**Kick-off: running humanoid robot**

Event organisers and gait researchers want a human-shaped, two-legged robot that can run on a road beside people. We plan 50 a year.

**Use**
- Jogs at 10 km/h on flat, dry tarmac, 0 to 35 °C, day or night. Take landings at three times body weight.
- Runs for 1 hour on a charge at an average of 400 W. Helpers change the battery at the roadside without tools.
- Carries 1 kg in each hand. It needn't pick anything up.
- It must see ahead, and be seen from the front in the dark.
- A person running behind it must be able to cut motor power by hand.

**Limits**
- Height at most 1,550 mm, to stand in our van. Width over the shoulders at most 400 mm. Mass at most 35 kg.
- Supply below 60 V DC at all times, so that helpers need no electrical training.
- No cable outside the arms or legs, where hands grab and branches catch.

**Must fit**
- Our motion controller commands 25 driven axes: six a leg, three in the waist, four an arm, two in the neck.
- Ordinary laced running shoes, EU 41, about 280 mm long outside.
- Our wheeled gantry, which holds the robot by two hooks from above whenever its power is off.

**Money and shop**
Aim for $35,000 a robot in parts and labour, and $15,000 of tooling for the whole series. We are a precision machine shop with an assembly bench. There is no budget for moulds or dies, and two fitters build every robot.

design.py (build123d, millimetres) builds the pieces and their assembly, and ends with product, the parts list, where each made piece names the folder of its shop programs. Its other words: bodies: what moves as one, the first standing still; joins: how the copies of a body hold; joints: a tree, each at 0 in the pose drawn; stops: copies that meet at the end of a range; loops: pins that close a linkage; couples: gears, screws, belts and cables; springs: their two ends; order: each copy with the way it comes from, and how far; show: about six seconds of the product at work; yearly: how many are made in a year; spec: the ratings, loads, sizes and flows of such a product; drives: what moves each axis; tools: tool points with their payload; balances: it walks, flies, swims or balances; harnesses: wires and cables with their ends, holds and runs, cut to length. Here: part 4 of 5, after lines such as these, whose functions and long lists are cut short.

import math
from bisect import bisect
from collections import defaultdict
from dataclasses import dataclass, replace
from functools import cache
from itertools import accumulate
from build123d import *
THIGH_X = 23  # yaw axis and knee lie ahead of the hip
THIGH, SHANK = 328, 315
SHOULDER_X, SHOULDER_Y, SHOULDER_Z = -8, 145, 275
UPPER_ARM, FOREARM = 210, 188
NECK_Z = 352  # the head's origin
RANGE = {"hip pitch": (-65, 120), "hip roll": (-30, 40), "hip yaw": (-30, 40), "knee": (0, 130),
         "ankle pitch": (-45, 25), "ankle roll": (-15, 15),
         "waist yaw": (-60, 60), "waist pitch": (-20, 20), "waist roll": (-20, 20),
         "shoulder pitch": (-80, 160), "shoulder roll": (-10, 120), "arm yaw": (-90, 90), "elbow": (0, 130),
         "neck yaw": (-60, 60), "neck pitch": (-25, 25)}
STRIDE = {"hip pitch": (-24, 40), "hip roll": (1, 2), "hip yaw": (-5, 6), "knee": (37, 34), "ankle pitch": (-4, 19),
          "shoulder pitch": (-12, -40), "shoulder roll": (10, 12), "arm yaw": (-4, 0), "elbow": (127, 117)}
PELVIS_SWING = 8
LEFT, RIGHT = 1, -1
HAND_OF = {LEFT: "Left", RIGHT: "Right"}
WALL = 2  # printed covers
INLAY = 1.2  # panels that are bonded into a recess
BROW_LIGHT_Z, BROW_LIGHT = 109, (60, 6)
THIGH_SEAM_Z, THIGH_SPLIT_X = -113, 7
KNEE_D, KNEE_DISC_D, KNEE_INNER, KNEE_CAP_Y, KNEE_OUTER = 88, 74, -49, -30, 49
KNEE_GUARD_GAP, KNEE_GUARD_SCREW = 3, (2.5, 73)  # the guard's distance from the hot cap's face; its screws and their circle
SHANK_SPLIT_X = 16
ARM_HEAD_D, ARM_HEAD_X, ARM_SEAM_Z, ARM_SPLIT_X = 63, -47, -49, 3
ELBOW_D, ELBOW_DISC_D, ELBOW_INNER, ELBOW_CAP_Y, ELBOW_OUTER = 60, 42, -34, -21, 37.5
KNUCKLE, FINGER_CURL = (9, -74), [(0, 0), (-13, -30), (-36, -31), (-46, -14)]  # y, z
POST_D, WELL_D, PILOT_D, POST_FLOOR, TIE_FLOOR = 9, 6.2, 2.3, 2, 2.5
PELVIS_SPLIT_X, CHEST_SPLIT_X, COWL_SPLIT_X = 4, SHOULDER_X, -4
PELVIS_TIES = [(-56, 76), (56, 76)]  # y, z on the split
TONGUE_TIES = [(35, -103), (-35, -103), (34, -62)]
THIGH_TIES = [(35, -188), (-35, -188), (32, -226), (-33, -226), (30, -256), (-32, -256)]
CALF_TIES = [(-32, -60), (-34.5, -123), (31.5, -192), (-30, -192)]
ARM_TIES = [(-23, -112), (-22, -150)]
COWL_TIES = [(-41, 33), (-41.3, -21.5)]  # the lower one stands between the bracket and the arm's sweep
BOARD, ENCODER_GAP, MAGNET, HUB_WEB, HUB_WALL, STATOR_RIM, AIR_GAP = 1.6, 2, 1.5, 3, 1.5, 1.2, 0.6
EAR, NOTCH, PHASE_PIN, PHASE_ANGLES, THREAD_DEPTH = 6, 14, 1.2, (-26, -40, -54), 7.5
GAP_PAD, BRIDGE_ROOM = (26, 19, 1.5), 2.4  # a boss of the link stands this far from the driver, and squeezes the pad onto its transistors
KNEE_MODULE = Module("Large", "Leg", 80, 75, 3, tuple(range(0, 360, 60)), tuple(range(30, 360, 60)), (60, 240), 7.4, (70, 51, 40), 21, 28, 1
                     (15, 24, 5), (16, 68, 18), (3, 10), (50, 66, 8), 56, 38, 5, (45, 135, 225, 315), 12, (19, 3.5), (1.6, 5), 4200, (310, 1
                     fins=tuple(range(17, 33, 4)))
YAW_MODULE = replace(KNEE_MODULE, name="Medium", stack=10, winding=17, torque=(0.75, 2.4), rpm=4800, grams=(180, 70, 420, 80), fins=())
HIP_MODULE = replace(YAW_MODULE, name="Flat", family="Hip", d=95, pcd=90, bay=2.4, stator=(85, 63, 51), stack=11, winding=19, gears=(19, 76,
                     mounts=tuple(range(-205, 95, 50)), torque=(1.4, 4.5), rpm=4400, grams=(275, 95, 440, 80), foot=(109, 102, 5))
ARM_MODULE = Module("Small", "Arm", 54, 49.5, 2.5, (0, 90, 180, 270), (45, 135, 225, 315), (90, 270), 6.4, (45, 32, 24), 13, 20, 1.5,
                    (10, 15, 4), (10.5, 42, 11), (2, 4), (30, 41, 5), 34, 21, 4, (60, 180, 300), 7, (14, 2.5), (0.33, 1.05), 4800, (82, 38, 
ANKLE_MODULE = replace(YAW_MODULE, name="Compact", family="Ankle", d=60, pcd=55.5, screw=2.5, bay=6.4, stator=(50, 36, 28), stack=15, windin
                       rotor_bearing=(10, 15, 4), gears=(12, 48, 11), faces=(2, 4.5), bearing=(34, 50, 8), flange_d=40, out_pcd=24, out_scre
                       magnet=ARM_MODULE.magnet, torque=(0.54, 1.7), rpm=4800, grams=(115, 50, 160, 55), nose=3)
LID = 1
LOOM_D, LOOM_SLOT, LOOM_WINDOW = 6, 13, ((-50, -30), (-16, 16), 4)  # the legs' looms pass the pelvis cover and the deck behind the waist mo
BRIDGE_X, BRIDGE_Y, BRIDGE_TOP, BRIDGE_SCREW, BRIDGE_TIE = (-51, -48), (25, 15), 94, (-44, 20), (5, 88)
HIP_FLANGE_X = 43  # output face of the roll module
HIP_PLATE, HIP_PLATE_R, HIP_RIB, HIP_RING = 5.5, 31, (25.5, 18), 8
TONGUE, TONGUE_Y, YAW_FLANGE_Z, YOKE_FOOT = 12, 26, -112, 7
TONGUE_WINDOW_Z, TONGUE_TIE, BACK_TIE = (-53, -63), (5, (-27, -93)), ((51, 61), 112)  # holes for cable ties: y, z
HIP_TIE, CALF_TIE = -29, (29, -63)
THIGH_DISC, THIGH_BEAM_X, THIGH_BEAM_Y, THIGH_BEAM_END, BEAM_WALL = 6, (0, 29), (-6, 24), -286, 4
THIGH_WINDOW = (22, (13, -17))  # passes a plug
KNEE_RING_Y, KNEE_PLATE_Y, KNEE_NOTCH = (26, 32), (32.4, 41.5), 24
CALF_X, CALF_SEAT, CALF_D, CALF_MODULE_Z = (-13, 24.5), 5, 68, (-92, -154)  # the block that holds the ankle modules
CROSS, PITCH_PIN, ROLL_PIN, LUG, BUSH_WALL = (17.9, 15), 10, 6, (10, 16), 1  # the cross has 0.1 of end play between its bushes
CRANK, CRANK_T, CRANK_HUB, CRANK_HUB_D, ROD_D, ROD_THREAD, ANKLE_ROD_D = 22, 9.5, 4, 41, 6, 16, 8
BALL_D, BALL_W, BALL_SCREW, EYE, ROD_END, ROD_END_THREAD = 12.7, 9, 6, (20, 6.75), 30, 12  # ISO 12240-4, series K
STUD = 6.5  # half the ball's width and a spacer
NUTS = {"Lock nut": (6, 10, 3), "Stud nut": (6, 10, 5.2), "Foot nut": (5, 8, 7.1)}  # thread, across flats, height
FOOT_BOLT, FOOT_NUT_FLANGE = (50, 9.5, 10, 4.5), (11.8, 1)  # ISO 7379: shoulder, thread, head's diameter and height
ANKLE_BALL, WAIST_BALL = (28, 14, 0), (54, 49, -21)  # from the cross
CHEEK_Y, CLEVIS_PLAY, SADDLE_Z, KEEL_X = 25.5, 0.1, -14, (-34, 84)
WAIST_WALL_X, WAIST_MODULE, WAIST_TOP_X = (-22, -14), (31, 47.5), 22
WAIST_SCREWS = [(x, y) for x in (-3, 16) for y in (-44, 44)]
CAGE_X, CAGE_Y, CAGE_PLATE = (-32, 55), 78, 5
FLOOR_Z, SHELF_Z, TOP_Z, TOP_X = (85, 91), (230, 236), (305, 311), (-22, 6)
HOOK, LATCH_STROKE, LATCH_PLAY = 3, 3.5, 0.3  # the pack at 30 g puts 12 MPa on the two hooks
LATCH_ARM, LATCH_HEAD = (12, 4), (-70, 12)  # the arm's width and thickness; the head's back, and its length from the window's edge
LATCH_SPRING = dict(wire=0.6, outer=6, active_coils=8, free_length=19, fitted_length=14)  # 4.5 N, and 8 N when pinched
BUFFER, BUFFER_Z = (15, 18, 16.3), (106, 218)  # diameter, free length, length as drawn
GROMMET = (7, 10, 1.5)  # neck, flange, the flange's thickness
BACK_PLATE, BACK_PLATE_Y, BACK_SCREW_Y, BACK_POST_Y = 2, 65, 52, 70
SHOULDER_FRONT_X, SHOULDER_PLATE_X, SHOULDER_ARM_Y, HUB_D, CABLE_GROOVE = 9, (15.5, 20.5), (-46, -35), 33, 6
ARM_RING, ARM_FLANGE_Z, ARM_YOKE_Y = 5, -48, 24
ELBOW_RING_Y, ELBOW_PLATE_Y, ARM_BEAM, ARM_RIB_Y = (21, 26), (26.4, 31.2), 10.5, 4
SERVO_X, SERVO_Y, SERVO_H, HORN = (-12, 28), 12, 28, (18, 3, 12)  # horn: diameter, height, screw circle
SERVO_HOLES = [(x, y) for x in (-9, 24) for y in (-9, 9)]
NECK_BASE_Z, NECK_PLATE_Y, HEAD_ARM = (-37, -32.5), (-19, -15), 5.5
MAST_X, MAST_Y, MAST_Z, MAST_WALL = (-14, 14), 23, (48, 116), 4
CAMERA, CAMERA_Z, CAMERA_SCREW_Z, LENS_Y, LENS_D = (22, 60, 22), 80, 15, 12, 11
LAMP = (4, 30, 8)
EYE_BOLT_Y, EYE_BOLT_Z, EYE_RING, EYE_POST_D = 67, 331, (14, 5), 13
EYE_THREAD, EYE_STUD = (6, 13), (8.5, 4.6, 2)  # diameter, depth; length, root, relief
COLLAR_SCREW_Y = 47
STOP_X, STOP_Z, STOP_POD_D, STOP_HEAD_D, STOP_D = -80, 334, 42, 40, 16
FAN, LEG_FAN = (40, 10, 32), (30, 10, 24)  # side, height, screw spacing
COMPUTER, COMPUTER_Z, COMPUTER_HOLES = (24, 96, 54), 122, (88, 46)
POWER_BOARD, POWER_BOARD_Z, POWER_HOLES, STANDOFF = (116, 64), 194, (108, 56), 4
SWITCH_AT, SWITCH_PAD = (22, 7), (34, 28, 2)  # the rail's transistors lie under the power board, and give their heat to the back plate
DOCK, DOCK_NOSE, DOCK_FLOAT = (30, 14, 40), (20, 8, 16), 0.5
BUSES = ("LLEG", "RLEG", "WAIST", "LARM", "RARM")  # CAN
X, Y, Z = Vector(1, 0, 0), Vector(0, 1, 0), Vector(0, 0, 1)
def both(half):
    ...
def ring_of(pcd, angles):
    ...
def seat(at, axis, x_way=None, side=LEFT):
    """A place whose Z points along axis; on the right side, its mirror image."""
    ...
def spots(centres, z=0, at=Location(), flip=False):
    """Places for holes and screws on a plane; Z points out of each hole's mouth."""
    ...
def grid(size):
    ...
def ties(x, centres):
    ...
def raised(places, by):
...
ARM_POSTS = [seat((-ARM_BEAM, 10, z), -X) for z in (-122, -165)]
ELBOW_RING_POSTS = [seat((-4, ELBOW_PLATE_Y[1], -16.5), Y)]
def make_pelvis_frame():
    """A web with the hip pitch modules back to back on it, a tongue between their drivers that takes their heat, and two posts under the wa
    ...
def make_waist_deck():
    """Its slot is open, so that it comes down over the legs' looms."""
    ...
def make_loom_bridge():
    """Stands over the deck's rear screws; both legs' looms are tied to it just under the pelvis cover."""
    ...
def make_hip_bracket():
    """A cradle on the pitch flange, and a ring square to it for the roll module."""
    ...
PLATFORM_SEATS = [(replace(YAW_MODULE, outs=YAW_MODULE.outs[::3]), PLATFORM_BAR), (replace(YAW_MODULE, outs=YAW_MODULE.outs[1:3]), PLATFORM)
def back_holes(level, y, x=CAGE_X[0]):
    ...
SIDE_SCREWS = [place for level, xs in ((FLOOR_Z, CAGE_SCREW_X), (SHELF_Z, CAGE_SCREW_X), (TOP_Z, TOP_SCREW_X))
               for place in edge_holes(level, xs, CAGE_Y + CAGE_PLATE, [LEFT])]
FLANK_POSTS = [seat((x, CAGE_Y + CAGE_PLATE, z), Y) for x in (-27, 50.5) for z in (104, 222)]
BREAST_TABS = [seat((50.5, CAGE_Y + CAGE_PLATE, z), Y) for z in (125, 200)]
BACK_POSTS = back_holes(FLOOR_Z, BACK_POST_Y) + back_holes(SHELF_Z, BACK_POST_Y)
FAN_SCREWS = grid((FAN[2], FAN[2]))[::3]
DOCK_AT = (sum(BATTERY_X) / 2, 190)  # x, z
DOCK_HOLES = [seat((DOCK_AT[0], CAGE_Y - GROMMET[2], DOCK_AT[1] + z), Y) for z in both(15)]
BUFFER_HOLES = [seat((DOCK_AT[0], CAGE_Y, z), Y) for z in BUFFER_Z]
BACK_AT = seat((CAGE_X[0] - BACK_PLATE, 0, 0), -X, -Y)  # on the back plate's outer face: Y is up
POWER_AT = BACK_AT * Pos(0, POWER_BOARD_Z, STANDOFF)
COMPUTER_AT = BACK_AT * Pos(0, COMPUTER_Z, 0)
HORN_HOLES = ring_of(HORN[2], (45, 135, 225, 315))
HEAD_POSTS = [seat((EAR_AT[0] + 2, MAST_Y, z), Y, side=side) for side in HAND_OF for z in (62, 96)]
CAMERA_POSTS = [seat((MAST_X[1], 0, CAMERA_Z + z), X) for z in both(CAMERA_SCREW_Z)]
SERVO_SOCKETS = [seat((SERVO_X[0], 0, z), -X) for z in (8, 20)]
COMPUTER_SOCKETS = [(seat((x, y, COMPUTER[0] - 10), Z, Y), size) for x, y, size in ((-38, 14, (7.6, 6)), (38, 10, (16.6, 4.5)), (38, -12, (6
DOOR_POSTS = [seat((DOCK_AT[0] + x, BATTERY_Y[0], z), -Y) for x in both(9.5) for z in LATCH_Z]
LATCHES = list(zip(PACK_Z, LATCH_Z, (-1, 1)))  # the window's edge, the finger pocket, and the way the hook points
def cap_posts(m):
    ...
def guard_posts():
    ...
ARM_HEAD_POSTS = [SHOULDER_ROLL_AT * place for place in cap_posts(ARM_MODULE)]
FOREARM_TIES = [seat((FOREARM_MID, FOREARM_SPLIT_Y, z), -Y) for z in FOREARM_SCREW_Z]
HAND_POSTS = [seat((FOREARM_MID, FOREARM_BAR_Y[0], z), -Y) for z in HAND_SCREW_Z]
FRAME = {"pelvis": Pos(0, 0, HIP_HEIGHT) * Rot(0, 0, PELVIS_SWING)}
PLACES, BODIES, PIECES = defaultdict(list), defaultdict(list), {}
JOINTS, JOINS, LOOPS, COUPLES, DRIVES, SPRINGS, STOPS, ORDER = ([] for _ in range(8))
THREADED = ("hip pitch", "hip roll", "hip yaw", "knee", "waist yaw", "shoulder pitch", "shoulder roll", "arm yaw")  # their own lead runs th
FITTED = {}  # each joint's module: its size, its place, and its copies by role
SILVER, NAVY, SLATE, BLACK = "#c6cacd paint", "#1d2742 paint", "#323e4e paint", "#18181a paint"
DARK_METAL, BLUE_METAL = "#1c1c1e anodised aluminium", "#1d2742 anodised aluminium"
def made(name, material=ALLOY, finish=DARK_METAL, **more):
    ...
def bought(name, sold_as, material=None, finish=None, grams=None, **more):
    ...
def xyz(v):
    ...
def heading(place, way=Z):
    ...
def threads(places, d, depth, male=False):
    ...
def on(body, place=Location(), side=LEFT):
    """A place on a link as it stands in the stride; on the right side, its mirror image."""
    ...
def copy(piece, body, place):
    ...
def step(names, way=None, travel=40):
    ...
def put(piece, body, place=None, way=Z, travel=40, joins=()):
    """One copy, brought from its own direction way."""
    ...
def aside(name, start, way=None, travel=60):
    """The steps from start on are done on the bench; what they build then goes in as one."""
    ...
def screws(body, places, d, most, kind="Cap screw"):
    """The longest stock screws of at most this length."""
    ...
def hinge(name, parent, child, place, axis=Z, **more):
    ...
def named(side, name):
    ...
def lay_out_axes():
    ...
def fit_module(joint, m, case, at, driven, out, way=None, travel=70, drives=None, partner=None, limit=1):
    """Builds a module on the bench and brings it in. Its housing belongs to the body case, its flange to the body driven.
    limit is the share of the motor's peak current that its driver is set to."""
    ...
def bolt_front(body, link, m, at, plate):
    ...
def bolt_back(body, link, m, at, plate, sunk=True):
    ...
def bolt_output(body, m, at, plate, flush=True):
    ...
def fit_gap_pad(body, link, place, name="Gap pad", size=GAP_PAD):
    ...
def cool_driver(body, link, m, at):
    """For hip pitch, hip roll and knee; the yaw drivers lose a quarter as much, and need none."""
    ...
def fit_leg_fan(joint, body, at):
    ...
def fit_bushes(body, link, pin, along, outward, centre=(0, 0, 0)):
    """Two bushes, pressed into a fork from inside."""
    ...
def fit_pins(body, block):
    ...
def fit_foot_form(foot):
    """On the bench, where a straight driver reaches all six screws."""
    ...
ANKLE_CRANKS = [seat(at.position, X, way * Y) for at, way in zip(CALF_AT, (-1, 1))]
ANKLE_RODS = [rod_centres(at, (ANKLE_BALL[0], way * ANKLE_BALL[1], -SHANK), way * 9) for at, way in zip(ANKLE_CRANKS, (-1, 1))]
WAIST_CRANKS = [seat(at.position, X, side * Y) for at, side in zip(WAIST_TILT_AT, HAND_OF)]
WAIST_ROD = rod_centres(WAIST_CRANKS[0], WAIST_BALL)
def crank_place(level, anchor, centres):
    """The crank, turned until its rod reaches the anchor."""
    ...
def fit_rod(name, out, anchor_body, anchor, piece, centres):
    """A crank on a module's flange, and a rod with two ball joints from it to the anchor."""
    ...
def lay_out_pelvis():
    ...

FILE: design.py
def lay_out_leg(side):
    hip, yoke, thigh, shank, cross, foot = (named(side, link) for link in ("hip", "yoke", "thigh", "shank", "ankle cross", "foot"))
    hand = HAND_OF[side]
    bracket = put(made("Hip bracket"), hip, FRAME[hip] * Rot(90 - 90 * side, 0, 0), Y)
    bolt_output(hip, HIP_MODULE, on(hip, HIP_PITCH_OUT, side), HIP_PLATE)
    cool_driver(hip, bracket, KNEE_MODULE, on(hip, HIP_ROLL_AT, side))
    fit_module(named(side, "hip roll"), KNEE_MODULE, hip, on(hip, HIP_ROLL_AT, side), yoke, on(yoke, HIP_ROLL_OUT), Z)
    bolt_back(hip, bracket, KNEE_MODULE, on(hip, HIP_ROLL_AT, side), HIP_RING)
    fit_leg_fan(named(side, "hip roll"), hip, FRAME[hip] * Rot(90 - 90 * side, 0, 0) * HIP_FAN_AT)
    cover_hip_barrel(side)

    start = len(ORDER)
    put(made("Hip yoke"), yoke)
    fit_module(named(side, "hip yaw"), YAW_MODULE, thigh, on(thigh, HIP_YAW_AT), yoke, on(yoke, HIP_YAW_OUT), -Z)
    bolt_output(yoke, YAW_MODULE, on(yoke, HIP_YAW_OUT), YOKE_FOOT, flush=False)
    aside(yoke, start, heading(FRAME[yoke], X), 80)
    bolt_output(yoke, KNEE_MODULE, on(yoke, HIP_ROLL_OUT), TONGUE)

    frame = put(made(f"{hand} thigh frame"), thigh, way=-Z)
    bolt_back(thigh, frame, YAW_MODULE, on(thigh, HIP_YAW_AT), THIGH_DISC, sunk=False)
    # The screw above the knee's cup comes in from the front; 120 is free for its key.
    ORDER.append({"put": [ORDER[-1]["put"].pop(0 if side == LEFT else -1)], "path": [xyz(heading(FRAME[thigh], way)) for way in (-14 * Z, 60 * X)]})
    fit_module(named(side, "knee"), KNEE_MODULE, thigh, on(thigh, KNEE_AT, side), shank, on(shank, KNEE_OUT, side), -Z)
    bolt_front(thigh, frame, KNEE_MODULE, on(thigh, KNEE_AT, side), KNEE_RING_Y[1] - KNEE_RING_Y[0])
    fit_leg_fan(named(side, "knee"), thigh, on(thigh, KNEE_FAN_AT, side))
    cover_thigh(side)
    frame = put(made(f"{hand} shank frame"), shank, way=side * Y)
    bolt_output(shank, KNEE_MODULE, on(shank, KNEE_OUT, side), KNEE_HUB)

    fit_bushes(shank, frame, PITCH_PIN, Y, -Z, (0, 0, -SHANK))
    start = len(ORDER)
    fit_bushes(foot, put(made("Foot"), foot), ROLL_PIN, X, Z)
    fit_foot_form(foot)
    block = put(made("Cross", "alloy steel 42CrMo4", "blackened steel"), cross)
    aside(foot, start, heading(FRAME[shank], -Z))
    fit_pins(cross, block)

    # Both cranks together pitch the foot; against each other they roll it. Each axis names one motor, and is rated for both with the cranks level
    shares = [(named(side, "ankle pitch"), 2 * ANKLE_BALL[0] / CRANK), (named(side, "ankle roll"), 2 * ANKLE_BALL[1] / CRANK)]
    for k, level in ((1, "lower"), (0, "upper")):
        name, at, way = named(side, level + " ankle"), on(shank, CALF_AT[k], side), 2 * k - 1
        anchor = on(foot, seat(ANKLE_BALL, Y), side * way)
        out = crank_place(on(shank, ANKLE_CRANKS[k], side), anchor, ANKLE_RODS[k])
        hinge(name + " crank", shank, name + " crank", out)
        fit_module(name + " crank", ANKLE_MODULE, shank, at, name + " crank", out, -Z, drives=shares[k], partner=shares[1 - k][0])
        bolt_front(shank, frame, ANKLE_MODULE, at, CALF_SEAT)
        fit_rod(name, out, foot, anchor, f"{level.capitalize()} ankle rod", ANKLE_RODS[k])
    head, nut = (on(foot, seat((ANKLE_BALL[0], CHEEK_Y, 0), Y), side * way) for way in (-1, 1))
    d, (shoulder, thread, *_) = NUTS["Foot nut"][0], FOOT_BOLT
    put(bought("Foot bolt", f"shoulder screw {BALL_SCREW} x {shoulder}, M{d}, ISO 7379, 12.9", "steel", "blackened steel",
               threads=threads([Pos(0, 0, -shoulder)], d, thread, True)), foot, head, travel=65)
    put(bought("Foot nut", f"flange nut with nylon insert M{d}, DIN 6926", "steel", "zinc steel", threads=threads([Rot(180, 0, 0)], d, NUTS["Foot nut"][2])), foot, nut, travel=12)
    cover_shank(side)


def lay_out_waist():
    for side, hand in HAND_OF.items():
        cover(f"{hand} hip panel", "pelvis", Z.rotate(Axis.X, -25 * side), finish=SLATE, travel=120)
        bolt_posts("pelvis", HIP_PANEL_POSTS, side)
    platform = put(made("Waist platform"), "waist")
    for m, plate in PLATFORM_SEATS:
        bolt_output("waist", m, on("waist", WAIST_YAW_OUT), plate, flush=False)
    fit_bushes("waist", platform, PITCH_PIN, Y, Z)
    start = len(ORDER)
    fit_bushes("chest", wall := put(made("Waist block"), "chest"), ROLL_PIN, X, -Z)
    block = put("Cross", "waist cross", way=-Z)
    aside("waist block", start, Z)
    fit_pins("waist cross", block)
    # As at the ankle, each axis names one motor and is rated for both. Pitch and roll share the cranks' stroke: together they reach 20 degrees
    shares = [("waist pitch", 2 * WAIST_BALL[0] / CRANK), ("waist roll", 2 * WAIST_BALL[1] / CRANK)]
    for k, side in enumerate(HAND_OF):
        name, at, anchor = named(side, "waist"), on("chest", WAIST_TILT_AT[k]), on("waist", seat(WAIST_BALL, Y), side)
        out = crank_place(on("chest", WAIST_CRANKS[k]), anchor, WAIST_ROD)
        hinge(name + " crank", "chest", name + " crank", out)
        fit_module(name + " crank", ANKLE_MODULE, "chest", at, name + " crank", out, Z, drives=shares[k], partner=shares[1 - k][0], limit=0.65)
        bolt_back("chest", wall, ANKLE_MODULE, at, WAIST_WALL_X[1] - WAIST_WALL_X[0], sunk=False)
        fit_rod(name, out, "waist", anchor, "Waist rod", WAIST_ROD)
        screws("waist", [anchor * Pos(0, 0, STUD)], BALL_SCREW, 2 * (STUD + BALL_SCREW))


def lay_out_chest():
    chest = FRAME["chest"]
    put(made("Chest floor"), "chest")
    screws("chest", spots(WAIST_SCREWS, FLOOR_Z[1], chest), 4, 12, "Countersunk screw")
    for side in HAND_OF:
        put(made(f"{HAND_OF[side]} chest side"), "chest", way=side * Y)
        screws("chest", [on("chest", p, side) for p in SIDE_SCREWS[:3]], 3, 12, "Countersunk screw")
    put(made("Chest shelf"), "chest", way=X, travel=100)
    screws("chest", [on("chest", p, side) for p in SIDE_SCREWS[3:6] for side in HAND_OF], 3, 12, "Countersunk screw")
    for place in BUFFER_HOLES:
        buffer = bought("Buffer", "rubber buffer {} x {}, M4 female, 55 Shore A".format(*BUFFER), "rubber NR", "black rubber", 6, threads=threads([Location()], 4, 6))
        put(buffer, "chest", chest * place, -Z, 10)
    screws("chest", [chest * place for place in raised(BUFFER_HOLES, CAGE_PLATE)], 4, 10)
    grommet = bought("Grommet", f"flanged isolating half grommet {GROMMET[0]} x {CAGE_PLATE / 2} on a steel sleeve for M3", "rubber NBR", "black rubber", 0.3)
    for place in raised(DOCK_HOLES, GROMMET[2] + CAGE_PLATE / 2):
        for turn in (0, 180):
            put(grommet, "chest", chest * place * Rot(turn, 0, 0), Z, 10)
    put(bought("Battery dock", "blind-mate battery connector 60 V 60 A with leads", "PA66", "black plastic", 35, threads=threads(DOCK_HOLES, 3, THREAD_DEPTH + 1)), "chest", way=-Y)
    screws("chest", [chest * place for place in raised(DOCK_HOLES, CAGE_PLATE + 2 * GROMMET[2])], 3, 14)
    for side in HAND_OF:
        m, at = ARM_MODULE, on("chest", SHOULDER_PITCH_AT, side)
        start = len(ORDER)
        put(made("Module lid", "aluminium 5052-H32", "aluminium"), "chest", at)
        fit_module(named(side, "shoulder pitch"), m, "chest", at, named(side, "shoulder"), on(named(side, "shoulder"), SHOULDER_PITCH_OUT, side), Z)
        screws("chest", spots(ring_of(m.pcd, m.mounts[::2]), -LID, at, flip=True), m.screw, 6)
        aside(named(side, "shoulder drive"), start, heading(at, -Z), 20)
        bolt_front("chest", f"{HAND_OF[side]} chest side-1", m, at, CAGE_PLATE)

    start = len(ORDER)
    plate = put(made("Back plate", "aluminium 5052-H32", "aluminium"), "chest", chest * BACK_AT)
    for place in spots(grid(POWER_HOLES), -STANDOFF - BACK_PLATE, chest * POWER_AT):
        put(bought("Standoff", f"STANDOFF M3x{STANDOFF + BACK_PLATE}"), "chest", place, -Z, 10, [(plate, "press")])
    fit_gap_pad("chest", plate, chest * POWER_AT * Pos(*SWITCH_AT, -STANDOFF), "Switch pad", SWITCH_PAD)
    put(made("Power board", "FR4", "green"), "chest", chest * POWER_AT)
    screws("chest", spots(grid(POWER_HOLES), BOARD, chest * POWER_AT), 3, 6)
    computer = bought("Computer", "robot computer 12 V 25 W with heat sink, inertial unit, radio and CAN", "aluminium, FR4", DARK_METAL, 240,
                      threads=threads(spots(grid(COMPUTER_HOLES), flip=True) + spots(FAN_SCREWS, COMPUTER[0]), 3, THREAD_DEPTH))
    put(computer, "chest", chest * COMPUTER_AT)
    screws("chest", spots(grid(COMPUTER_HOLES), -BACK_PLATE, chest * COMPUTER_AT, flip=True), 3, 8)
    put(bought("Fan", "fan 40 x 40 x 10, 12 V 1 W, 12 m3/h", "PBT", "black plastic", 15), "chest", chest * COMPUTER_AT * Pos(0, 0, COMPUTER[0]))
    screws("chest", spots(FAN_SCREWS, COMPUTER[0] + FAN[1], chest * COMPUTER_AT), 3, 16)
    aside("electrics", start, -X)
    screws("chest", [chest * p for level in (FLOOR_Z, SHELF_Z) for p in back_holes(level, BACK_SCREW_Y, CAGE_X[0] - BACK_PLATE)], 3, 8)


def fit_servo(joint, case, at, driven, way):
    servo = "bus servo actuator 40 x 24 x 28, 12 V, 100:1, 2 N m"
    holes = threads(spots(SERVO_HOLES, SERVO_H) + spots(SERVO_HOLES, flip=True), 2.5, THREAD_DEPTH)
    pair = [copy(bought("Servo case", servo, "aluminium, PA66", "black plastic", 68, threads=holes), case, at),
            copy(bought("Servo horn", servo, "steel", "steel", 7, threads=threads(spots(HORN_HOLES, SERVO_H + HORN[1]), 2.5, HORN[1])), driven, at)]
    step(pair, heading(at, way), 20)
    DRIVES.append({"joint": joint, "by": pair, "rated": 0.7, "peak": 2, "speed": 290, "brake": False})

def lay_out_neck():
    start, chest, neck, head = len(ORDER), FRAME["chest"], FRAME["neck"], FRAME["head"]
    eyes = spots([(SHOULDER_X, y) for y in both(EYE_BOLT_Y)], TOP_Z[1])
    top = put(made("Chest top", threads=threads(eyes, 6, EYE_STUD[0])), "chest")
    fit_servo("neck yaw", "chest", chest * NECK_YAW_AT, "neck", -Z)
    screws("chest", spots(SERVO_HOLES, TOP_Z[1], chest), 2.5, 12)
    aside("chest top", start, Z)
    screws("chest", [on("chest", p, side) for p in SIDE_SCREWS[6:] for side in HAND_OF], 3, 12, "Countersunk screw")
    rise = Pos(0, 0, EYE_BOLT_Z - TOP_Z[1])
    for place in eyes:
        put(made("Eye post", "stainless steel 303", "stainless steel", threads=threads([Pos(0, 0, -EYE_STUD[2])], 6, EYE_STUD[0] - EYE_STUD[2], True) + threads([rise], *EYE_THREAD)), "chest", chest * place)
        put(bought("Eye bolt", "lifting eye bolt M6, 70 kg", "stainless steel", "stainless steel", 14, threads=threads([Location()], 6, 11, True)), "chest", chest * place * rise * Rot(0, 0, 30))
    lamp = bought("Lamp", "LED light module 12 V 0.5 W, self-adhesive", "PC", "white plastic", 2)
    put(lamp, "chest", chest * Pos(44, 0, TOP_Z[0] + 1), X, 20, [(top, "glue")])
    put(made("Neck bracket"), "neck")
    screws("neck", spots(HORN_HOLES, NECK_BASE_Z[1], neck), 2.5, 14)
    fit_servo("neck pitch", "neck", neck * NECK_PITCH_AT, "head", Z)
    screws("neck", spots(SERVO_HOLES, NECK_PLATE_Y[0] - NECK_PLATE_Y[1], neck * NECK_PITCH_AT, flip=True), 2.5, 10)
    frame = put(made("Head frame"), "head", way=Y)
    screws("head", spots(HORN_HOLES, SERVO_H + HORN[1] + HEAD_ARM, head * NECK_PITCH_AT), 2.5, 8)
    put(lamp, "head", head * Pos(MAST_X[1], 0, BROW_LIGHT_Z), X, 20, [(frame, "glue")])


def lay_out_arm(side):
    shoulder, head, upper, fore = (named(side, link) for link in ("shoulder", "arm head", "upper arm", "forearm"))
    m, half_turn = ARM_MODULE, 90 - 90 * side
    put(made("Shoulder bracket"), shoulder, FRAME[shoulder] * Rot(half_turn, 0, 0), Y)
    bolt_output(shoulder, m, on(shoulder, SHOULDER_PITCH_OUT, side), SHOULDER_HUB)
    start = len(ORDER)
    yoke = put(made("Arm yoke"), head)
    yaw_at = FRAME[upper] * Rot(0, 0, half_turn + 180) * ARM_YAW_AT
    fit_module(named(side, "arm yaw"), m, upper, yaw_at, head, on(head, ARM_YAW_AT), -Z)
    bolt_output(head, m, on(head, ARM_YAW_AT), ARM_RING, flush=False)
    fit_module(named(side, "shoulder roll"), m, head, on(head, SHOULDER_ROLL_AT), shoulder, on(shoulder, SHOULDER_ROLL_OUT, side), -Z)
    bolt_front(head, yoke, m, on(head, SHOULDER_ROLL_AT), ARM_RING)
    frame = put(made("Arm frame"), upper, FRAME[upper] * Rot(0, 0, half_turn), -Z)
    bolt_back(upper, frame, m, yaw_at, ARM_RING, sunk=False)
    fit_module(named(side, "elbow"), m, upper, on(upper, ELBOW_AT, side), fore, on(fore, ELBOW_OUT, side), -Z, 20)
    bolt_front(upper, frame, m, on(upper, ELBOW_AT, side), ARM_RING)
    cover_upper_arm(side)
    put(made(f"{HAND_OF[side]} forearm frame"), fore, way=side * Y)
    bolt_output(fore, m, on(fore, ELBOW_OUT, side), ELBOW_HUB)
    cover_forearm(side)
    aside(named(side, "arm"), start)
    ORDER[-1]["path"] = [xyz(heading(FRAME[head], -X) * 5), xyz(heading(FRAME[shoulder], side * Y) * 150)]
    bolt_output(shoulder, m, on(shoulder, SHOULDER_ROLL_OUT, side), SHOULDER_ROLL_HUB)
    cover_shoulder(side)


def cover(name, body, way, place=None, finish=SILVER, travel=60, **more):
    return put(made(name, "PA12", finish), body, place, way, travel, **more)


def bolt_posts(body, posts, side=LEFT, d=3, floor=POST_FLOOR):
    screws(body, [on(body, place, side) for place in raised(posts, floor)], d, floor + 4)


def bolt_ties(body, places, side=LEFT, length=9.5):
    screws(body, [on(body, place, side) for place in raised(places, TIE_FLOOR)], 2.9, length, "Tapping screw")


def cover_hip_barrel(side):
    hip = named(side, "hip")
    turn = FRAME[hip] * Rot(90 - 90 * side, 0, 0)
    cover("Hip sleeve", hip, X, turn, NAVY, 75)
    bolt_posts(hip, HIP_SLEEVE_POSTS, side)


def cover_thigh(side):
    hip, yoke, thigh = (named(side, link) for link in ("hip", "yoke", "thigh"))
    hand, ahead = HAND_OF[side], Pos(THIGH_X, 0, 0)
    cover("Hip cap", hip, -X, FRAME[hip] * Rot(90 - 90 * side, 0, 0), travel=30)
    bolt_posts(hip, HIP_CAP_POSTS, side)
    cover(f"{hand} tongue front", yoke, X, FRAME[yoke] * ahead)
    bolt_posts(yoke, TONGUE_POSTS)
    cover(f"{hand} tongue back", yoke, -X, FRAME[yoke] * ahead)
    bolt_ties(yoke, ties(THIGH_X + THIGH_SPLIT_X, TONGUE_TIES), side)
    cover(f"{hand} thigh back", thigh, -X)
    bolt_posts(thigh, THIGH_POSTS, side)
    cover(f"{hand} thigh front", thigh, X)
    bolt_ties(thigh, ties(THIGH_SPLIT_X, THIGH_TIES), side)
    start, at = len(ORDER), on(thigh, KNEE_AT, side)
    cool_driver(thigh, put(made("Knee cap", finish=BLUE_METAL), thigh, at), KNEE_MODULE, at)
    aside(named(side, "knee cap"), start, heading(at, -Z), 15)
    screws(thigh, [at * p for p in raised(cap_posts(KNEE_MODULE), POST_FLOOR)], KNEE_MODULE.screw, 8)
    cover("Knee guard", thigh, -Z, at, NAVY, 30)
    screws(thigh, [at * p for p in raised(guard_posts(), POST_FLOOR)], KNEE_GUARD_SCREW[0], POST_FLOOR + 4)


def cover_shank(side):
    shank, foot, hand = named(side, "shank"), named(side, "foot"), HAND_OF[side]
    cover(f"{hand} calf cover", shank, leaning(-99), travel=55)
    bolt_posts(shank, CALF_POSTS + ANKLE_POSTS)
    cover(f"{hand} shin cover", shank, X, travel=30)
    bolt_ties(shank, ties(SHANK_SPLIT_X, CALF_TIES), side)
    ring = cover(f"{hand} knee ring", shank, side * Y, travel=15)
    bolt_posts(shank, KNEE_RING_POSTS, side)
    cover("Knee disc", shank, Z, on(shank, seat((0, KNEE_OUTER - INLAY, 0), Y), side), NAVY, 10, joins=[(ring, "glue")])
    shoe = "running shoe EU 41"  # one shape for both feet
    put(bought("Shoe sole", shoe, "foam", "white foam", 130), foot, way=-Z)
    put(bought(f"{hand} shoe upper", shoe, "fabric", "#b9e6d8 fabric" if side == LEFT else "#f6c291 fabric", 60), foot, way=None)
    ORDER[-1]["in_place"] = "tied"  # laced shut over the foot form


def cover_trunk():
    chest, head = FRAME["chest"], FRAME["head"]
    cover("Pelvis back", "pelvis", -X)
    bolt_posts("pelvis", PELVIS_POSTS)
    cover("Pelvis front", "pelvis", X)
    bolt_ties("pelvis", ties(PELVIS_SPLIT_X, PELVIS_TIES))
    cover("Collar", "chest", Z, chest * Pos(0, 0, NECK_Z), "#2a2a2e paint", 160)
    screws("chest", spots([(SHOULDER_X, y) for y in both(COLLAR_SCREW_Y)], TOP_Z[1] + 3, chest), 3, 8)

    shell = cover("Head shell", "head", Z, travel=115)
    bolt_posts("head", HEAD_POSTS)
    put(bought("Camera", "stereo depth camera module, USB, 5 V 2 W", "aluminium, glass", "black plastic", 45), "head", head * Pos(MAST_X[1], 0, CAMERA_Z), X)
    bolt_posts("head", CAMERA_POSTS, floor=TIE_FLOOR)
    visor = put(made("Visor", "resin", "#0d1226 plastic"), "head", way=X, joins=[(shell, "glue")])
    put(made("Brow light", "resin", "#8ff0ff plastic"), "head", way=X, joins=[(visor, "glue")])
    for side in HAND_OF:
        put(made(f"{HAND_OF[side]} ear panel", "resin", "#0d1226 plastic"), "head", way=side * Y, joins=[(shell, "glue")])

    start = len(ORDER)
    cover("Back cover", "chest", -X)
    stop = "emergency stop button 16 mm, mushroom head 40, one break contact 60 V 1 A"
    put(bought("Stop button", stop, "PA66", "#c8261e plastic", 22, threads=threads([Location()], STOP_D, 22, True)), "chest", chest * Pos(STOP_X, 0, STOP_Z))
    put(bought("Stop nut", "panel nut M16 x 1", "PA66", "black plastic", 1, threads=threads([Location()], STOP_D, 4)), "chest", chest * Pos(STOP_X, 0, STOP_Z - WALL), None)
    ORDER[-1]["path"] = [[0, 0, -21], [90, 0, 0]]
    aside("back cover", start, -X, 70)
    bolt_posts("chest", BACK_POSTS)
    breast = cover("Breast cover", "chest", X, travel=90)
    put(made("Breast light", "resin", "white plastic"), "chest", way=X, joins=[(breast, "glue")])
    for side in HAND_OF:
        bolt_posts("chest", BREAST_TABS, side)
        cover(f"{HAND_OF[side]} flank panel", "chest", side * Y, finish=NAVY, travel=100)
        bolt_posts("chest", FLANK_POSTS, side)


def fit_battery():
    chest = FRAME["chest"]
    pack = "lithium-ion pack 13S 46.8 V 10 Ah, 45 A, 90 A peak, with 50 A fuse, protection board, thermistor, switch and gauge"
    battery = put(bought("Battery", pack, "PC-ABS V0", "black plastic", 3000, threads=threads(DOOR_POSTS, 3, THREAD_DEPTH)), "chest", way=-Y, travel=170)
    for level, (edge, _, way) in zip(("lower", "upper"), LATCHES):
        name, long = f"{level} battery latch", LATCH_SPRING["fitted_length"]
        at = chest * seat((DOCK_AT[0], LATCH_HEAD[0] - LATCH_SPRING["outer"] / 2, edge - way * LATCH_HEAD[1]), -way * Z)
        step([spring := copy(made("Latch spring", "stainless steel 304", "stainless steel"), "chest", at)], heading(chest, -Y), 35)
        latch = cover(name.capitalize(), name, None, chest, "black plastic")
        ORDER[-1]["path"] = [xyz(heading(at) * (HOOK + LATCH_PLAY)), xyz(heading(chest, -Y) * 35)]
        JOINTS.append({"name": name, "type": "slide", "on": "chest", "moves": name, "at": xyz(at), "axis": xyz(heading(at)), "range": [0, LATCH_STROKE]})
        SPRINGS.append({"copy": spring, "from": [name, xyz(at)], "to": ["chest", xyz(at * Pos(0, 0, long))]})
        STOPS.extend({"joint": name, "at": end, "between": [latch, other]} for end, other in ((0, "Battery door-1"), (LATCH_STROKE, battery)))
    cover("Battery door", "chest", -Y, finish=NAVY)
    bolt_posts("chest", DOOR_POSTS)


def cover_shoulder(side):
    shoulder, hand = named(side, "shoulder"), HAND_OF[side]
    cover(f"{hand} cowl back", shoulder, -X)
    bolt_posts(shoulder, COWL_POSTS, side)
    cover(f"{hand} cowl front", shoulder, X)
    bolt_ties(shoulder, ties(COWL_SPLIT_X, COWL_TIES), side)


def cover_upper_arm(side):
    head, upper = named(side, "arm head"), named(side, "upper arm")
    hand, m = HAND_OF[side], ARM_MODULE
    cover("Arm head cover", head, -X, travel=65)
    bolt_posts(head, ARM_HEAD_POSTS, d=m.screw)
    cover("Arm head front", head, X, travel=20)
    bolt_posts(head, ARM_CHIN_POSTS)
    cover(f"{hand} arm back", upper, -X, travel=40)
    bolt_posts(upper, ARM_POSTS, side)
    cover(f"{hand} arm front", upper, X, travel=40)
    bolt_ties(upper, ties(ARM_SPLIT_X, ARM_TIES), side)
    cover("Elbow cap", upper, -Z, on(upper, ELBOW_AT, side), travel=10)
    screws(upper, [on(upper, ELBOW_AT, side) * p for p in raised(cap_posts(m), POST_FLOOR)], m.screw, 8)


def cover_forearm(side):
    fore, hand, wrist = named(side, "forearm"), HAND_OF[side], Pos(0, 0, -FOREARM)
    cover(f"{hand} forearm outer", fore, side * Y, travel=40)
    cover(f"{hand} forearm inner", fore, -side * Y, travel=15)
    bolt_ties(fore, FOREARM_TIES, side, 16)
    ring = cover(f"{hand} elbow ring", fore, side * Y, travel=15)
    bolt_posts(fore, ELBOW_RING_POSTS, side)
    cover("Elbow disc", fore, Z, on(fore, seat((0, ELBOW_OUTER - INLAY, 0), Y), side), "#4a5488 paint", 10, joins=[(ring, "glue")])
    cover(f"{hand} hand", fore, -Z, FRAME[fore] * wrist, BLACK, 30)
    bolt_posts(fore, [wrist * place for place in HAND_POSTS], side, floor=2 * POST_FLOOR)


# ================================================================ Wiring
# Rails
#   VBAT   battery, 46.8 V (39 when empty), 45 A, 90 A peak, 50 A fuse: AWG10 from the dock to the power board's XT90, J1
#   +48V   VBAT through the switch that the stop timer opens; fuses: 25 A for each leg, 5 A for waist yaw, waist tilt and each arm
#   +12V   converter on the power board, 5 A; it stays on when the robot is stopped, but for the neck's branch, which the stop timer opens too.
#          Fused 2 A for the neck, 1 A for fan and lamps
#   The stop button drops RAIL_ON, at which the computer orders a crouch, and starts the timer on the power board, which needs no computer.
#   +10V and +3V3 are made on each driver, +5V for the camera in the computer; the hip roll and knee drivers feed their fans from +10V, J3
# A leg draws up to 700 W without end, and 2 kW through the tenth of a second of a push-off: 18 and 51 A from the empty pack; the whole robot 41 A.
# Its feed is AWG12 from an XT60, soldered into the hip pitch driver. That drive, which also swings the leg, takes two fifths;
# 11 A go on through a 15 A slow fuse on that driver, AWG16 and XT30 plugs; at a push-off 26 A, which the drivers keep under 30 as the pack empties.
# Each motor and its winding's thermistor are soldered into their own driver, which carries both encoders. There are no brakes.
# Power and CAN run from driver to driver; the last one's switch ends the bus with 120 ohms. A lead through a tube is soldered into that module,
# gets its plug on the bench and stays with it; the plug passes the links' keyholes, so that every module unplugs.
#   J2, J3   legs, with CAN on J15, J16: hip pitch, hip roll, hip yaw, knee, upper ankle, lower ankle
#   J4       waist yaw          J5   left and right waist tilt
#   J6, J7   arms: shoulder pitch, shoulder roll, arm yaw, elbow
#   J8 stop button   J9, J10 computer   J11 neck servos   J12 fan   J13, J14 lamps; the camera is plugged into the computer
HARNESSES = []
SIGNAL = "AWG28 flex"
HEAVY, MEDIUM, LIGHT = ("AWG16 PTFE flex", 15, "AWG22 PTFE flex"), ("AWG20 PTFE flex", 5, "AWG22 PTFE flex"), ("AWG22 PTFE flex", 5, "AWG26 PTFE flex")  # supply, amps, CAN
FEED = ("AWG12 PTFE flex", 25, "AWG24 PTFE flex")
FREE_LENGTHS = {
    "Left leg": (16, 100, 225, 85, 85), "Right leg": (16, 85, 225, 85, 85), "Waist yaw": (12.5, 160, 95, 75),
    "Waist tilt": (75, 110), "Waist bridge": (13, 58), "Fan": (95,), "Left thigh": (140, 95), "Right thigh": (105, 95),
    **{f"{hand} {name}": lengths for hand in HAND_OF.values() for name, lengths in
       {"hip": (12.5, 101, 35), "hip roll": (12.5, 111, 49), "hip yaw": (12.5, 96, 8), "knee": (12.5, 186, 100), "calf": (13, 63), "hip roll fan": (38,), "knee fan": (90,),
        "arm": (95,), "shoulder pitch": (9.3, 123), "shoulder roll": (9.3, 98), "arm yaw": (9.3, 133), "upper arm": (50, 88)}.items()},
    "Battery": (54,), "Computer supply": (55,), "Buses": (70,), "Stop": (150,),
    "Breast lamp": (95, 85), "Neck yaw": (95,), "Neck pitch": (120,), "Brow lamp": (315,), "Camera": (390,),
}


def socket(joint, ref, **more):
    return {"board": FITTED[joint]["driver"] if joint else "Power board-1", "ref": ref, "keyed": "label", **more}


def plug(piece, by, place):
    return {"on": piece, "by": by, "at": xyz(place), "out": xyz(heading(place)), "row": xyz(heading(place, X))}


def along(frame, *points, side=LEFT):
    return [xyz(frame * Pos(x, side * y, z)) for x, y, z in points]


def tie(piece, frame, point, way, side=LEFT):
    place = frame * seat(point, way, side=side)
    return {"tie": piece, "at": xyz(place), "along": xyz(heading(place))}


def up_tube(joint, aside=(0, 0)):
    m = FITTED[joint]["size"]
    return along(FITTED[joint]["at"], (*aside, m.motor + 2), (*aside, m.length - 5))


def to_notch(joint, offset=0):
    """From a driver's J1 out through its housing's notch."""
    m = FITTED[joint]["size"]
    r, z = m.d / 2, m.bay - 3
    return along(FITTED[joint]["at"], (0.5 * r, 0.75 * driver_sockets(m)[0][1], z), (0.75 * r, offset + 2, z), (r, offset, z))


def harness(name, first, last, way, wires, after, cover=None):
    """way lists the points and holds from end to end."""
    lengths = iter(FREE_LENGTHS.get(name, ()))
    run_from = lambda key: {"via": [key, next(lengths, 0)], **({"cover": cover} if cover else {})}
    holds, runs = {}, [run_from("a")]
    for item in way:
        if isinstance(item, dict):
            holds[key := f"t{len(holds) + 1}"] = item
            runs[-1]["via"].append(key)
            runs.append(run_from(key))
        else:
            runs[-1]["via"].append(item)
    runs[-1]["via"].append("b")
    HARNESSES.append({"name": name, "after": after, "ends": {"a": first, "b": last}, "holds": holds, "runs": runs,
                      "wires": [[net, f"a.{k}", f"b.{k}", size, amps] for k, (net, size, amps) in enumerate(wires, 1)]})


def bus(gauge, rail=None, can=None, to_board=False):
    """Supply and CAN pair; rail and can name the nets at the source, which is the last end if to_board."""
    size, amps, pair = gauge
    net = lambda name, source: ">".join((f"{name}_{source}", name)[::-1 if to_board else 1]) if source else name
    return [(net("+48V", rail), f"{size} red", amps), ("GND", f"{size} black", amps), (net("CANH", can), f"{pair} yellow", 0.05), (net("CANL", can), f"{pair} green", 0.05)]


def supply(amps, size=SIGNAL, rail="+12V_AUX"):
    return [(rail, f"{size} red", amps), ("GND", f"{size} black", amps)]


def plugged(joint, other):
    """A module's socket, which is plugged when both modules are in the robot."""
    return socket(joint, "J1", after=f"@{max(joint, other, key=list(FITTED).index)} module")


def link(name, first, last, way, gauge):
    """A finished cable between two modules' sockets."""
    harness(name, socket(first, "J1"), plugged(last, first), way, bus(gauge), FITTED[first]["driver"], "twisted")


def lead(name, joint, last, way, gauge, **nets):
    """A module's own lead, soldered to its driver. A clip takes the twist of one that runs through the tube; a bead of silicone holds the others."""
    m, at, driver = (FITTED[joint][key] for key in ("size", "at", "driver"))
    hold = {**({"by": FITTED[joint]["clip"]} if joint.endswith(THREADED) else {"by": "glue", "on": driver}), "at": xyz(at * lead_hold(m)), "along": xyz(heading(at, X))}
    pads = {"board": driver, "ref": "J2", "by": "solder", "out": xyz(heading(at, X.rotate(Axis.Y, 30)))}
    harness(name, pads, {**last, "fitted_in_place": True}, [hold, *way], bus(gauge, **nets), FITTED[joint]["clip"] or driver,
            "braid" if m is ARM_MODULE or joint == "waist yaw" else "twisted")


def inline_pair(piece, by, place, names, after):
    """The ends of two leads that plug into each other."""
    return [{**plug(piece, by, place * Rot(turn, 0, 0)), "mates": f"{other}.b", "after": after} for turn, other in zip((0, 180), names[::-1])]


def on_back_plate(y, radius):
    return tie("Back plate-1", FRAME["chest"], (CAGE_X[0] - BACK_PLATE - radius, y, BACK_TIE[1]), -Z)


def wire_leg_feed(side):
    """Each leg's loom crosses the waist's three axes outside them, in a free loop from the back plate to the pelvis."""
    chest, pelvis, k = FRAME["chest"], FRAME["pelvis"], int(side == RIGHT)
    m, at, driver = (FITTED[named(side, "hip pitch")][key] for key in ("size", "at", "driver"))
    (x, y), name = driver_sockets(m)[0], f"{HAND_OF[side]} leg"
    ends = {"power": socket(None, f"J{2 + k}", after="@electrics"), "can": socket(None, f"J{15 + k}", after="@electrics"),
            "hip": {"board": driver, "ref": "J1", "by": "solder", "out": xyz(heading(at, Y.rotate(Axis.X, -30)))}}
    holds = {"t1": {"by": "glue", "on": driver, "at": xyz(at * Pos(x, y + 16, m.bay - LOOM_D / 2)), "along": xyz(heading(at, Y))},
             "t2": tie("Loom bridge-1", pelvis, (BRIDGE_X[1] + LOOM_D / 2, *BRIDGE_TIE), Z.rotate(Axis.X, -15), side), "t3": on_back_plate(side * 57.5, LOOM_D / 2)}
    under_deck = [(2, 2, 49), (-10, 4, 52), (-30, 3.2, 52)] if side == LEFT else [(-15, 0, 45), (-30, 3.2, 52)]
    ways = [("hip", [], "t1", "twisted"), ("t1", along(pelvis, *under_deck, (-41, 3.2, 57), (-45, 3.2, 70), side=side), "t2", "twisted"),
            ("t2", along(chest, (-53, 26, -12), (-42, 56, 45), side=side), "t3", "braid"),
            ("t3", along(chest, (-40, 66, 145), (-43, 70, 168), side=side), "power", "twisted"), ("t3", along(chest, (-46, 55, 145), (-58, 38, 160), side=side), "can", "twisted")]
    pins = [f"{end}.{pin}" for end, pin in (("power", 2), ("power", 1), ("can", 1), ("can", 2))]
    HARNESSES.append({"name": name, "after": driver, "ends": ends, "holds": holds,
                      "runs": [{"via": [a, length, *way, b], "cover": cover} for (a, way, b, cover), length in zip(ways, FREE_LENGTHS[name])],
                      "wires": [[net, pin, f"hip.{n}", size, amps] for n, (pin, (net, size, amps)) in enumerate(zip(pins, bus(FEED, BUSES[k], BUSES[k])), 1)]})


def wire_fan(joint, outlet, way):
    """outlet: where the fan's own lead leaves its frame."""
    fan, at = FITTED[joint]["fan"], FITTED[joint]["fan_at"]
    harness(f"{joint.capitalize()} fan", socket(joint, "J3"), plug(fan, "lead", at * outlet), way, supply(0.1, rail="+10V"), fan)


def wire_leg(side):
    pitch, roll, yaw, knee, upper, lower = (named(side, j) for j in ("hip pitch", "hip roll", "hip yaw", "knee", "upper ankle crank", "lower ankle crank"))
    hip, yoke, thigh, shank = (FRAME[named(side, body)] for body in ("hip", "yoke", "thigh", "shank"))
    hand, k = HAND_OF[side], 1 + (side == RIGHT)
    wire_leg_feed(side)
    wire_fan(roll, seat((-10, -LEG_FAN[0] / 2, 2), -Y), along(FITTED[roll]["at"], (21, -2, 2), (20, -1, -9), (24, 4, -11)))
    wire_fan(knee, seat((-10, side * LEG_FAN[0] / 2, 2), side * Y), [*along(FITTED[knee]["at"], (28, -4, 3), (41, -4.5, 4.4)), *along(thigh, (8, -30, -272), side=side)])
    lead(f"{hand} hip", pitch, plugged(roll, pitch),
         [*up_tube(pitch), *along(hip, (-7, -43.3, 0), (-14, -43.3, 0), side=side), tie(f"Hip bracket-{k}", hip, (HIP_ROLL_AT.position.X + 2.2, HIP_TIE, 0), Y, side), to_notch(roll)[0]],
         HEAVY, rail="LEG")
    tongue, names = f"Hip yoke-{k}", (f"{hand} hip roll", f"{hand} hip yaw")
    pair = inline_pair(tongue, "XT30 2+2", yoke * seat((HIP_FLANGE_X - 2.7, 0, -75), Z, Y), names, "@" + named(side, "yoke"))
    lead(names[0], roll, pair[0], [*up_tube(roll), *along(yoke, (52, 0, -7)), tie(tongue, yoke, (HIP_FLANGE_X + TONGUE + 2.3, 0, TONGUE_TIE[1][0]), -Z), *along(yoke, (56, 0, -48), (44, 0, -54))], HEAVY)
    lead(names[1], yaw, pair[1], [*up_tube(yaw), *along(yoke, (28, 0, -107)), tie(tongue, yoke, (HIP_FLANGE_X - 2.7, 0, TONGUE_TIE[1][1]), Z)], HEAVY)
    link(f"{hand} thigh", yaw, knee,
         [*along(FITTED[yaw]["at"], *[(18, 14, 4), (21, -2, 4)] * (side == LEFT), (THIGH_WINDOW[1][0] + 4, side * THIGH_WINDOW[1][1], -3)),
          tie(f"{hand} thigh frame-1", thigh, (THIGH_BEAM_X[1] - 2, THIGH_BEAM_Y[0] - 2.2, -260), -Z, side), *along(thigh, (25, -29, -278), side=side), *to_notch(knee)[::-1]], HEAVY)
    lead(f"{hand} knee", knee, plugged(upper, knee),
         [*up_tube(knee), *along(shank, (-8, 36, 0), (-28, 38.5, 0), (-38, 38, -9), (-30, 38, -27), (-20, 35, -46), side=side),
          tie(f"{hand} shank frame-1", shank, (CALF_X[0] - 2.2, *CALF_TIE), -Z, side), *along(shank, (-20, 34, -95), (-28, 27, -117), side=side), *to_notch(upper, 3 * side)[:0:-1]], HEAVY)
    lead(f"{hand} calf", upper, plugged(lower, upper), [*along(FITTED[upper]["at"], (18, 9, 3.4), (29, 0, 2.4)), *to_notch(lower)[:0:-1]], HEAVY)


def wire_arm(side):
    pitch, roll, yaw, elbow = (named(side, j) for j in ("shoulder pitch", "shoulder roll", "arm yaw", "elbow"))
    shoulder, head, upper = (FRAME[named(side, body)] for body in ("shoulder", "arm head", "upper arm"))
    hand, k = HAND_OF[side], 1 + (side == RIGHT)
    harness(f"{hand} arm", socket(None, f"J{5 + k}", after="@electrics"), socket(pitch, "J1"), [*along(FRAME["chest"], (-56, 36, 232), (-52, 33, 264), side=side), *to_notch(pitch)[::-1]],
            bus(LIGHT, BUSES[2 + k], BUSES[2 + k]), FITTED[pitch]["driver"], "twisted")
    bracket, names = f"Shoulder bracket-{k}", (f"{hand} shoulder pitch", f"{hand} shoulder roll")
    pair = inline_pair(bracket, "Nano-Fit 4", shoulder * seat((SHOULDER_PLATE_X[1] + 3.5, -14, 11), -Y, Z, side), names, "@" + named(side, "arm"))
    lead(names[0], pitch, pair[0], [*up_tube(pitch), *along(shoulder, (0, -50, 0), (8, -39, 0), (20, -36, 0), (24, -30, 8), side=side)], LIGHT)
    lead(names[1], roll, pair[1], [*up_tube(roll), *along(shoulder, (19, 1, -1), (25, 7, 2), (25, 4, 11), side=side)], LIGHT)
    lead(f"{hand} arm yaw", yaw, plugged(roll, yaw), [*up_tube(yaw), *along(head, (-1, 0, -41), (-10, 0, -33), (-30, 0, -34)), *to_notch(roll)[::-1]], LIGHT)
    link(f"{hand} upper arm", yaw, elbow,
         [*along(FITTED[yaw]["at"], (11, 10, 0)), *along(upper, (-8 * side, -7, -112), side=side),
          tie(f"Arm frame-{k}", upper, (side * (2 - ARM_BEAM), ARM_RIB_Y - 1.3, -135), -Z, side), *along(upper, (-3 * side, -19, -168), side=side), *to_notch(elbow)[::-1]], LIGHT)


def wire_trunk():
    chest, neck, head, board = FRAME["chest"], FRAME["neck"], FRAME["head"], lambda number, **more: socket(None, f"J{number}", **more)
    tilts = [named(side, "waist crank") for side in HAND_OF]
    on_shelf = lambda y: tie("Chest shelf-1", chest, (15, y, SHELF_Z[1] + 1), X)
    power, buses, usb = (chest * COMPUTER_AT * place for place, _ in COMPUTER_SOCKETS)
    lead("Waist yaw", "waist yaw", board(4, after="@electrics"),
         [*up_tube("waist yaw"), *along(chest, (-10, 0, -18), (-26, 0, -12), (-29, 0, 10)), tie("Waist block-1", chest, (WAIST_WALL_X[0] - 2, 0, WAIST_MODULE[1]), Z),
          *along(chest, (-37, -42, 82)), on_back_plate(-52.5, 1.9), *along(chest, (-46, -52, 148), (-58, -48, 158))], MEDIUM, rail="YAW", can="WAIST", to_board=True)
    harness("Waist tilt", board(5, after="@electrics"), socket(tilts[0], "J1"), [*along(chest, (-58, 48, 158), (-46, 52, 148)), on_back_plate(52.5, 1.7), *along(chest, (-37, 44, 66)), *along(FITTED[tilts[0]]["at"], (13, 4, -14), (14, 3, -3))],
            bus(MEDIUM, "TILT", "WAIST"), FITTED[tilts[0]]["driver"], "twisted")
    lead("Waist bridge", tilts[0], plugged(tilts[1], tilts[0]), along(FITTED[tilts[0]]["at"], (18, 9, 3.4), (30, 0, 3.4)), MEDIUM)
    harness("Battery", board(1), plug("Battery dock-1", "lead", chest * seat((DOCK_AT[0] - DOCK[0] / 2, CAGE_Y - DOCK[1] / 2, DOCK_AT[1] + 10), -X, Z)), along(chest, (-40, 68, 200)),
            [("GND", "AWG10 silicone black", 45), ("VBAT", "AWG10 silicone red", 45)], "@electrics")
    harness("Computer supply", board(9), plug("Computer-1", "JST XH 2", power), along(chest, (-60, 24, 164), (-62, 34, 152)), supply(2.5, "AWG22 PTFE", "+12V"), "Computer-1")
    harness("Buses", board(10), plug("Computer-1", "JST GH 12", buses), along(chest, (-58, -18, 166), (-64, -36, 150)),
            [(f"CAN{line}_{name}", f"{SIGNAL} {colour}", 0.05) for name in BUSES for line, colour in (("H", "yellow"), ("L", "green"))]
            + [(net, f"{SIGNAL} white", 0.01) for net in ("SERVO", "RAIL_ON")], "Computer-1", "twisted")
    harness("Stop", board(8), plug("Stop button-1", "lead", chest * seat((STOP_X + STOP_D / 2, 0, STOP_Z - 19), X)), along(chest, (-58, 0, 313), (-47, 12, 294), (-54, 26, 262), (-58, 4, 234)),
            [("STOP", f"{SIGNAL} white", 0.01), ("GND", f"{SIGNAL} black", 0.01)], "@electrics")
    harness("Fan", board(12), plug("Fan-1", "lead", chest * COMPUTER_AT * seat((-8, FAN[0] / 2, COMPUTER[0] + 2), Y)),
            along(chest, (-62, 18, 205), (-64, 9, 175)), supply(0.1), "Fan-1")
    harness("Breast lamp", board(13), plug("Lamp-1", "lead", PLACES["Lamp"][0] * seat((LAMP[0] / 2, -8, -LAMP[2] / 2), -Z, Y)),
            [*along(chest, (-54, -21, 232), (-36, -18, 242)), on_shelf(-3), *along(chest, (38, -7, 256), (45, -8, 280))], supply(0.05), "Lamp-1")
    servo = [("GND", "AWG26 PTFE black", 1.5), ("+12V_NECK", "AWG26 PTFE red", 1.5), ("SERVO", f"{SIGNAL} white", 0.01)]
    yaw_in, yaw_on = (plug("Servo case-1", "JST PH 3", chest * NECK_YAW_AT * place) for place in SERVO_SOCKETS)
    harness("Neck yaw", board(11), yaw_in, along(chest, (-56, 11, 234), (-44, 5, 272), (-28, 0, 283)), servo, "@chest top")
    harness("Neck pitch", yaw_on, plug("Servo case-2", "JST PH 3", neck * NECK_PITCH_AT * SERVO_SOCKETS[1]), along(neck, (-27, 2, -48), (-29, 8, -15), (-20, 7, 18), (-7, 5, 26)), servo, "Servo case-2")
    up_the_neck = lambda y: [*along(chest, (-48, 2 * y, 275), (-32, y, 305)), *along(neck, (-29, y, -15), (-19, y, 24)), *along(head, (-20, y, 50), (-8, y, 64))]
    harness("Brow lamp", board(14), plug("Lamp-2", "lead", PLACES["Lamp"][1] * seat((LAMP[0] / 2, 0, LAMP[2] / 2), Z, Y)),
            [*along(chest, (-56, -10, 234)), *up_the_neck(-3), *along(head, (0, 6, 108), (8, 2, 123))], supply(0.05), "Lamp-2")
    harness("Camera", plug("Computer-1", "JST GH 4", usb), plug("Camera-1", "JST GH 4", head * seat((MAST_X[1], 0, CAMERA_Z), -X)),
            [*along(chest, (-66, -34, 125), (-67, -30, 200), (-62, -26, 240)), *up_the_neck(-8)],
            [("+5V", f"{SIGNAL} red", 0.4), ("USB-", f"{SIGNAL} white", 0.02), ("USB+", f"{SIGNAL} green", 0.02), ("GND", f"{SIGNAL} black", 0.4)], "Lamp-2", "twisted")


lay_out_axes()
lay_out_pelvis()
for limb_side in HAND_OF:
    lay_out_leg(limb_side)
lay_out_waist()
lay_out_chest()
lay_out_neck()

cover_trunk()
fit_battery()
for limb_side in HAND_OF:
    lay_out_arm(limb_side)
wire_trunk()
for limb_side in HAND_OF:
    wire_leg(limb_side)
    wire_arm(limb_side)


def stance(seconds, trunk=(-PELVIS_SWING, 0, 0, 0, 0), **angles):
    """A step of the show. Angles count from upright; limbs: (left, right); trunk: waist yaw, pitch, roll, neck yaw, pitch."""
    move = dict(zip(("waist yaw", "waist pitch", "waist roll", "neck yaw", "neck pitch"), (trunk[0] + PELVIS_SWING, *trunk[1:])))
    for kind in (k for k in RANGE if k not in move):
        drawn = STRIDE.get(kind, (0, 0))
        move.update({named(side, kind): angle - start for side, angle, start in zip(HAND_OF, angles.get(kind.replace(" ", "_"), drawn), drawn)})
    return {"move": move, "seconds": seconds}


def swapped(angles):
    return {kind.replace(" ", "_"): pair[::-1] for kind, pair in angles.items()}


PASSING = dict(hip_pitch=(25, 28), hip_roll=(0, -2), hip_yaw=(0, 0), knee=(105, 58), ankle_pitch=(-20, 24), ankle_roll=(6, 0), shoulder_pitch=(-25, -25), elbow=(110, 110))
DRIVING = dict(hip_pitch=(62, -16), hip_roll=(0, 0), hip_yaw=(4, -4), knee=(85, 48), ankle_pitch=(5, 10), shoulder_pitch=(-50, 5), elbow=(100, 120))
RUN = [stance(0.4, (0, 5, 2, 0, -4), **PASSING), stance(0.4, (7, 4, 0, -7, -4), **DRIVING), stance(0.3, (PELVIS_SWING, 0, 0, -4, 0), **swapped(STRIDE)),
       stance(0.4, (0, 5, -2, 0, -4), **swapped(PASSING)), stance(0.4, (-7, 4, 0, 7, -4), **swapped(DRIVING)), stance(0.3)]
WAVE = dict(PASSING, hip_yaw=(15, -8), shoulder_pitch=(-25, 0), shoulder_roll=(25, 95), arm_yaw=(20, 80))
SHOW = [*RUN, stance(0.9, (-20, 0, -6, -35, -10), **dict(WAVE, elbow=(110, 95))),
        stance(0.4, (-20, 0, -6, -35, -10), **dict(WAVE, elbow=(110, 45))), dict(RUN[1], seconds=0.9), *RUN[2:]]

product = {
    "name": "Running humanoid robot",
    "yearly": 50,
    "pieces": PIECES,
    "bodies": dict(BODIES),
    "joins": JOINS,
    "joints": JOINTS,
    "loops": LOOPS,
    "stops": STOPS,
    "springs": SPRINGS,
    "couples": COUPLES,
    "drives": DRIVES,
    "tools": [{"on": f"{hand} hand-1", "at": xyz(FRAME[named(side, "forearm")] * Pos(0, 0, KNUCKLE[1] - FOREARM)), "payload_kg": 1} for side, hand in HAND_OF.items()],
    "balances": True,
    "harnesses": HARNESSES,
    "order": ORDER,
    "show": SHOW,
    "spec": {"grams": 31000, "volts": 48, "watts": 400, "run_hours": 1},
}


def copies(piece, make, *sizes):
    shape = make(*sizes)
    return [place * shape for place in PLACES[piece]]


if __name__ == "__main__":
    assembly = Compound(children=[
        *copies("Pelvis frame", make_pelvis_frame),  # Pelvis frame
        *copies("Dowel 3", make_dowel, 3),  # Dowel 3
        *copies("Gap pad", make_gap_pad, GAP_PAD),  # Gap pad
        *copies("Flat motor housing", make_motor_housing, HIP_MODULE),  # Flat motor housing
        *copies("Flat rotor bearing outer", make_rotor_bearing, HIP_MODULE, True),  # Flat rotor bearing outer
        *copies("Flat rotor bearing inner", make_rotor_bearing, HIP_MODULE, False),  # Flat rotor bearing inner
        *copies("Hip ring gear", make_ring_gear, HIP_MODULE),  # Hip ring gear
        *copies("Flat sun shaft", make_sun, HIP_MODULE),  # Flat sun shaft
        *copies("Hip planet carrier", make_carrier, HIP_MODULE),  # Hip planet carrier
        *copies("Flat rotor hub", make_rotor_hub, HIP_MODULE),  # Flat rotor hub
        *copies("Flat stator", make_stator, HIP_MODULE),  # Flat stator
        *copies("Flat rotor", make_rotor, HIP_MODULE),  # Flat rotor
        *copies("Hip rotor encoder ring", make_encoder_ring, HIP_MODULE, True),  # Hip rotor encoder ring
        *copies("Leg output bearing outer", make_output_bearing, KNEE_MODULE, True),  # Leg output bearing outer
        *copies("Leg output bearing inner", make_output_bearing, KNEE_MODULE, False),  # Leg output bearing inner
        *copies("Hip bearing housing", make_bearing_housing, HIP_MODULE),  # Hip bearing housing
        *copies("Leg output flange", make_output_flange, KNEE_MODULE),  # Leg output flange
        *copies("Flat cable tube", make_cable_tube, HIP_MODULE),  # Flat cable tube
        *copies("Leg output encoder ring", make_encoder_ring, KNEE_MODULE, False),  # Leg output encoder ring
        *copies("Hip driver", make_driver, HIP_MODULE),  # Hip driver
        *copies("Lead clip 4", make_lead_clip, KNEE_MODULE),  # Lead clip 4
        *copies("Wire bush 10", make_wire_bush, KNEE_MODULE),  # Wire bush 10
        *copies("Waist deck", make_waist_deck),  # Waist deck
        *copies("Loom bridge", make_loom_bridge),  # Loom bridge
        *copies("Medium motor housing", make_motor_housing, YAW_MODULE),  # Medium motor housing
        *copies("Medium rotor bearing outer", make_rotor_bearing, YAW_MODULE, True),  # Medium rotor bearing outer
        *copies("Medium rotor bearing inner", make_rotor_bearing, YAW_MODULE, False),  # Medium rotor bearing inner
        *copies("Leg ring gear", make_ring_gear, KNEE_MODULE),  # Leg ring gear
        *copies("Medium sun shaft", make_sun, YAW_MODULE),  # Medium sun shaft
        *copies("Leg planet carrier", make_carrier, KNEE_MODULE),  # Leg planet carrier
        *copies("Medium rotor hub", make_rotor_hub, YAW_MODULE),  # Medium rotor hub
        *copies("Medium stator", make_stator, YAW_MODULE),  # Medium stator
        *copies("Medium rotor", make_rotor, YAW_MODULE),  # Medium rotor
        *copies("Leg rotor encoder ring", make_encoder_ring, KNEE_MODULE, True),  # Leg rotor encoder ring
        *copies("Leg bearing housing", make_bearing_housing, KNEE_MODULE),  # Leg bearing housing
        *copies("Medium cable tube", make_cable_tube, YAW_MODULE),  # Medium cable tube
        *copies("Leg driver", make_driver, KNEE_MODULE),  # Leg driver
        *copies("Hip bracket", make_hip_bracket),  # Hip bracket
        *copies("Large motor housing", make_motor_housing, KNEE_MODULE),  # Large motor housing
        *copies("Large rotor bearing outer", make_rotor_bearing, KNEE_MODULE, True),  # Large rotor bearing outer
        *copies("Large rotor bearing inner", make_rotor_bearing, KNEE_MODULE, False),  # Large rotor bearing inner
        *copies("Large sun shaft", make_sun, KNEE_MODULE),  # Large sun shaft
        *copies("Large rotor hub", make_rotor_hub, KNEE_MODULE),  # Large rotor hub
        *copies("Large stator", make_stator, KNEE_MODULE),  # Large stator
        *copies("Large rotor", make_rotor, KNEE_MODULE),  # Large rotor
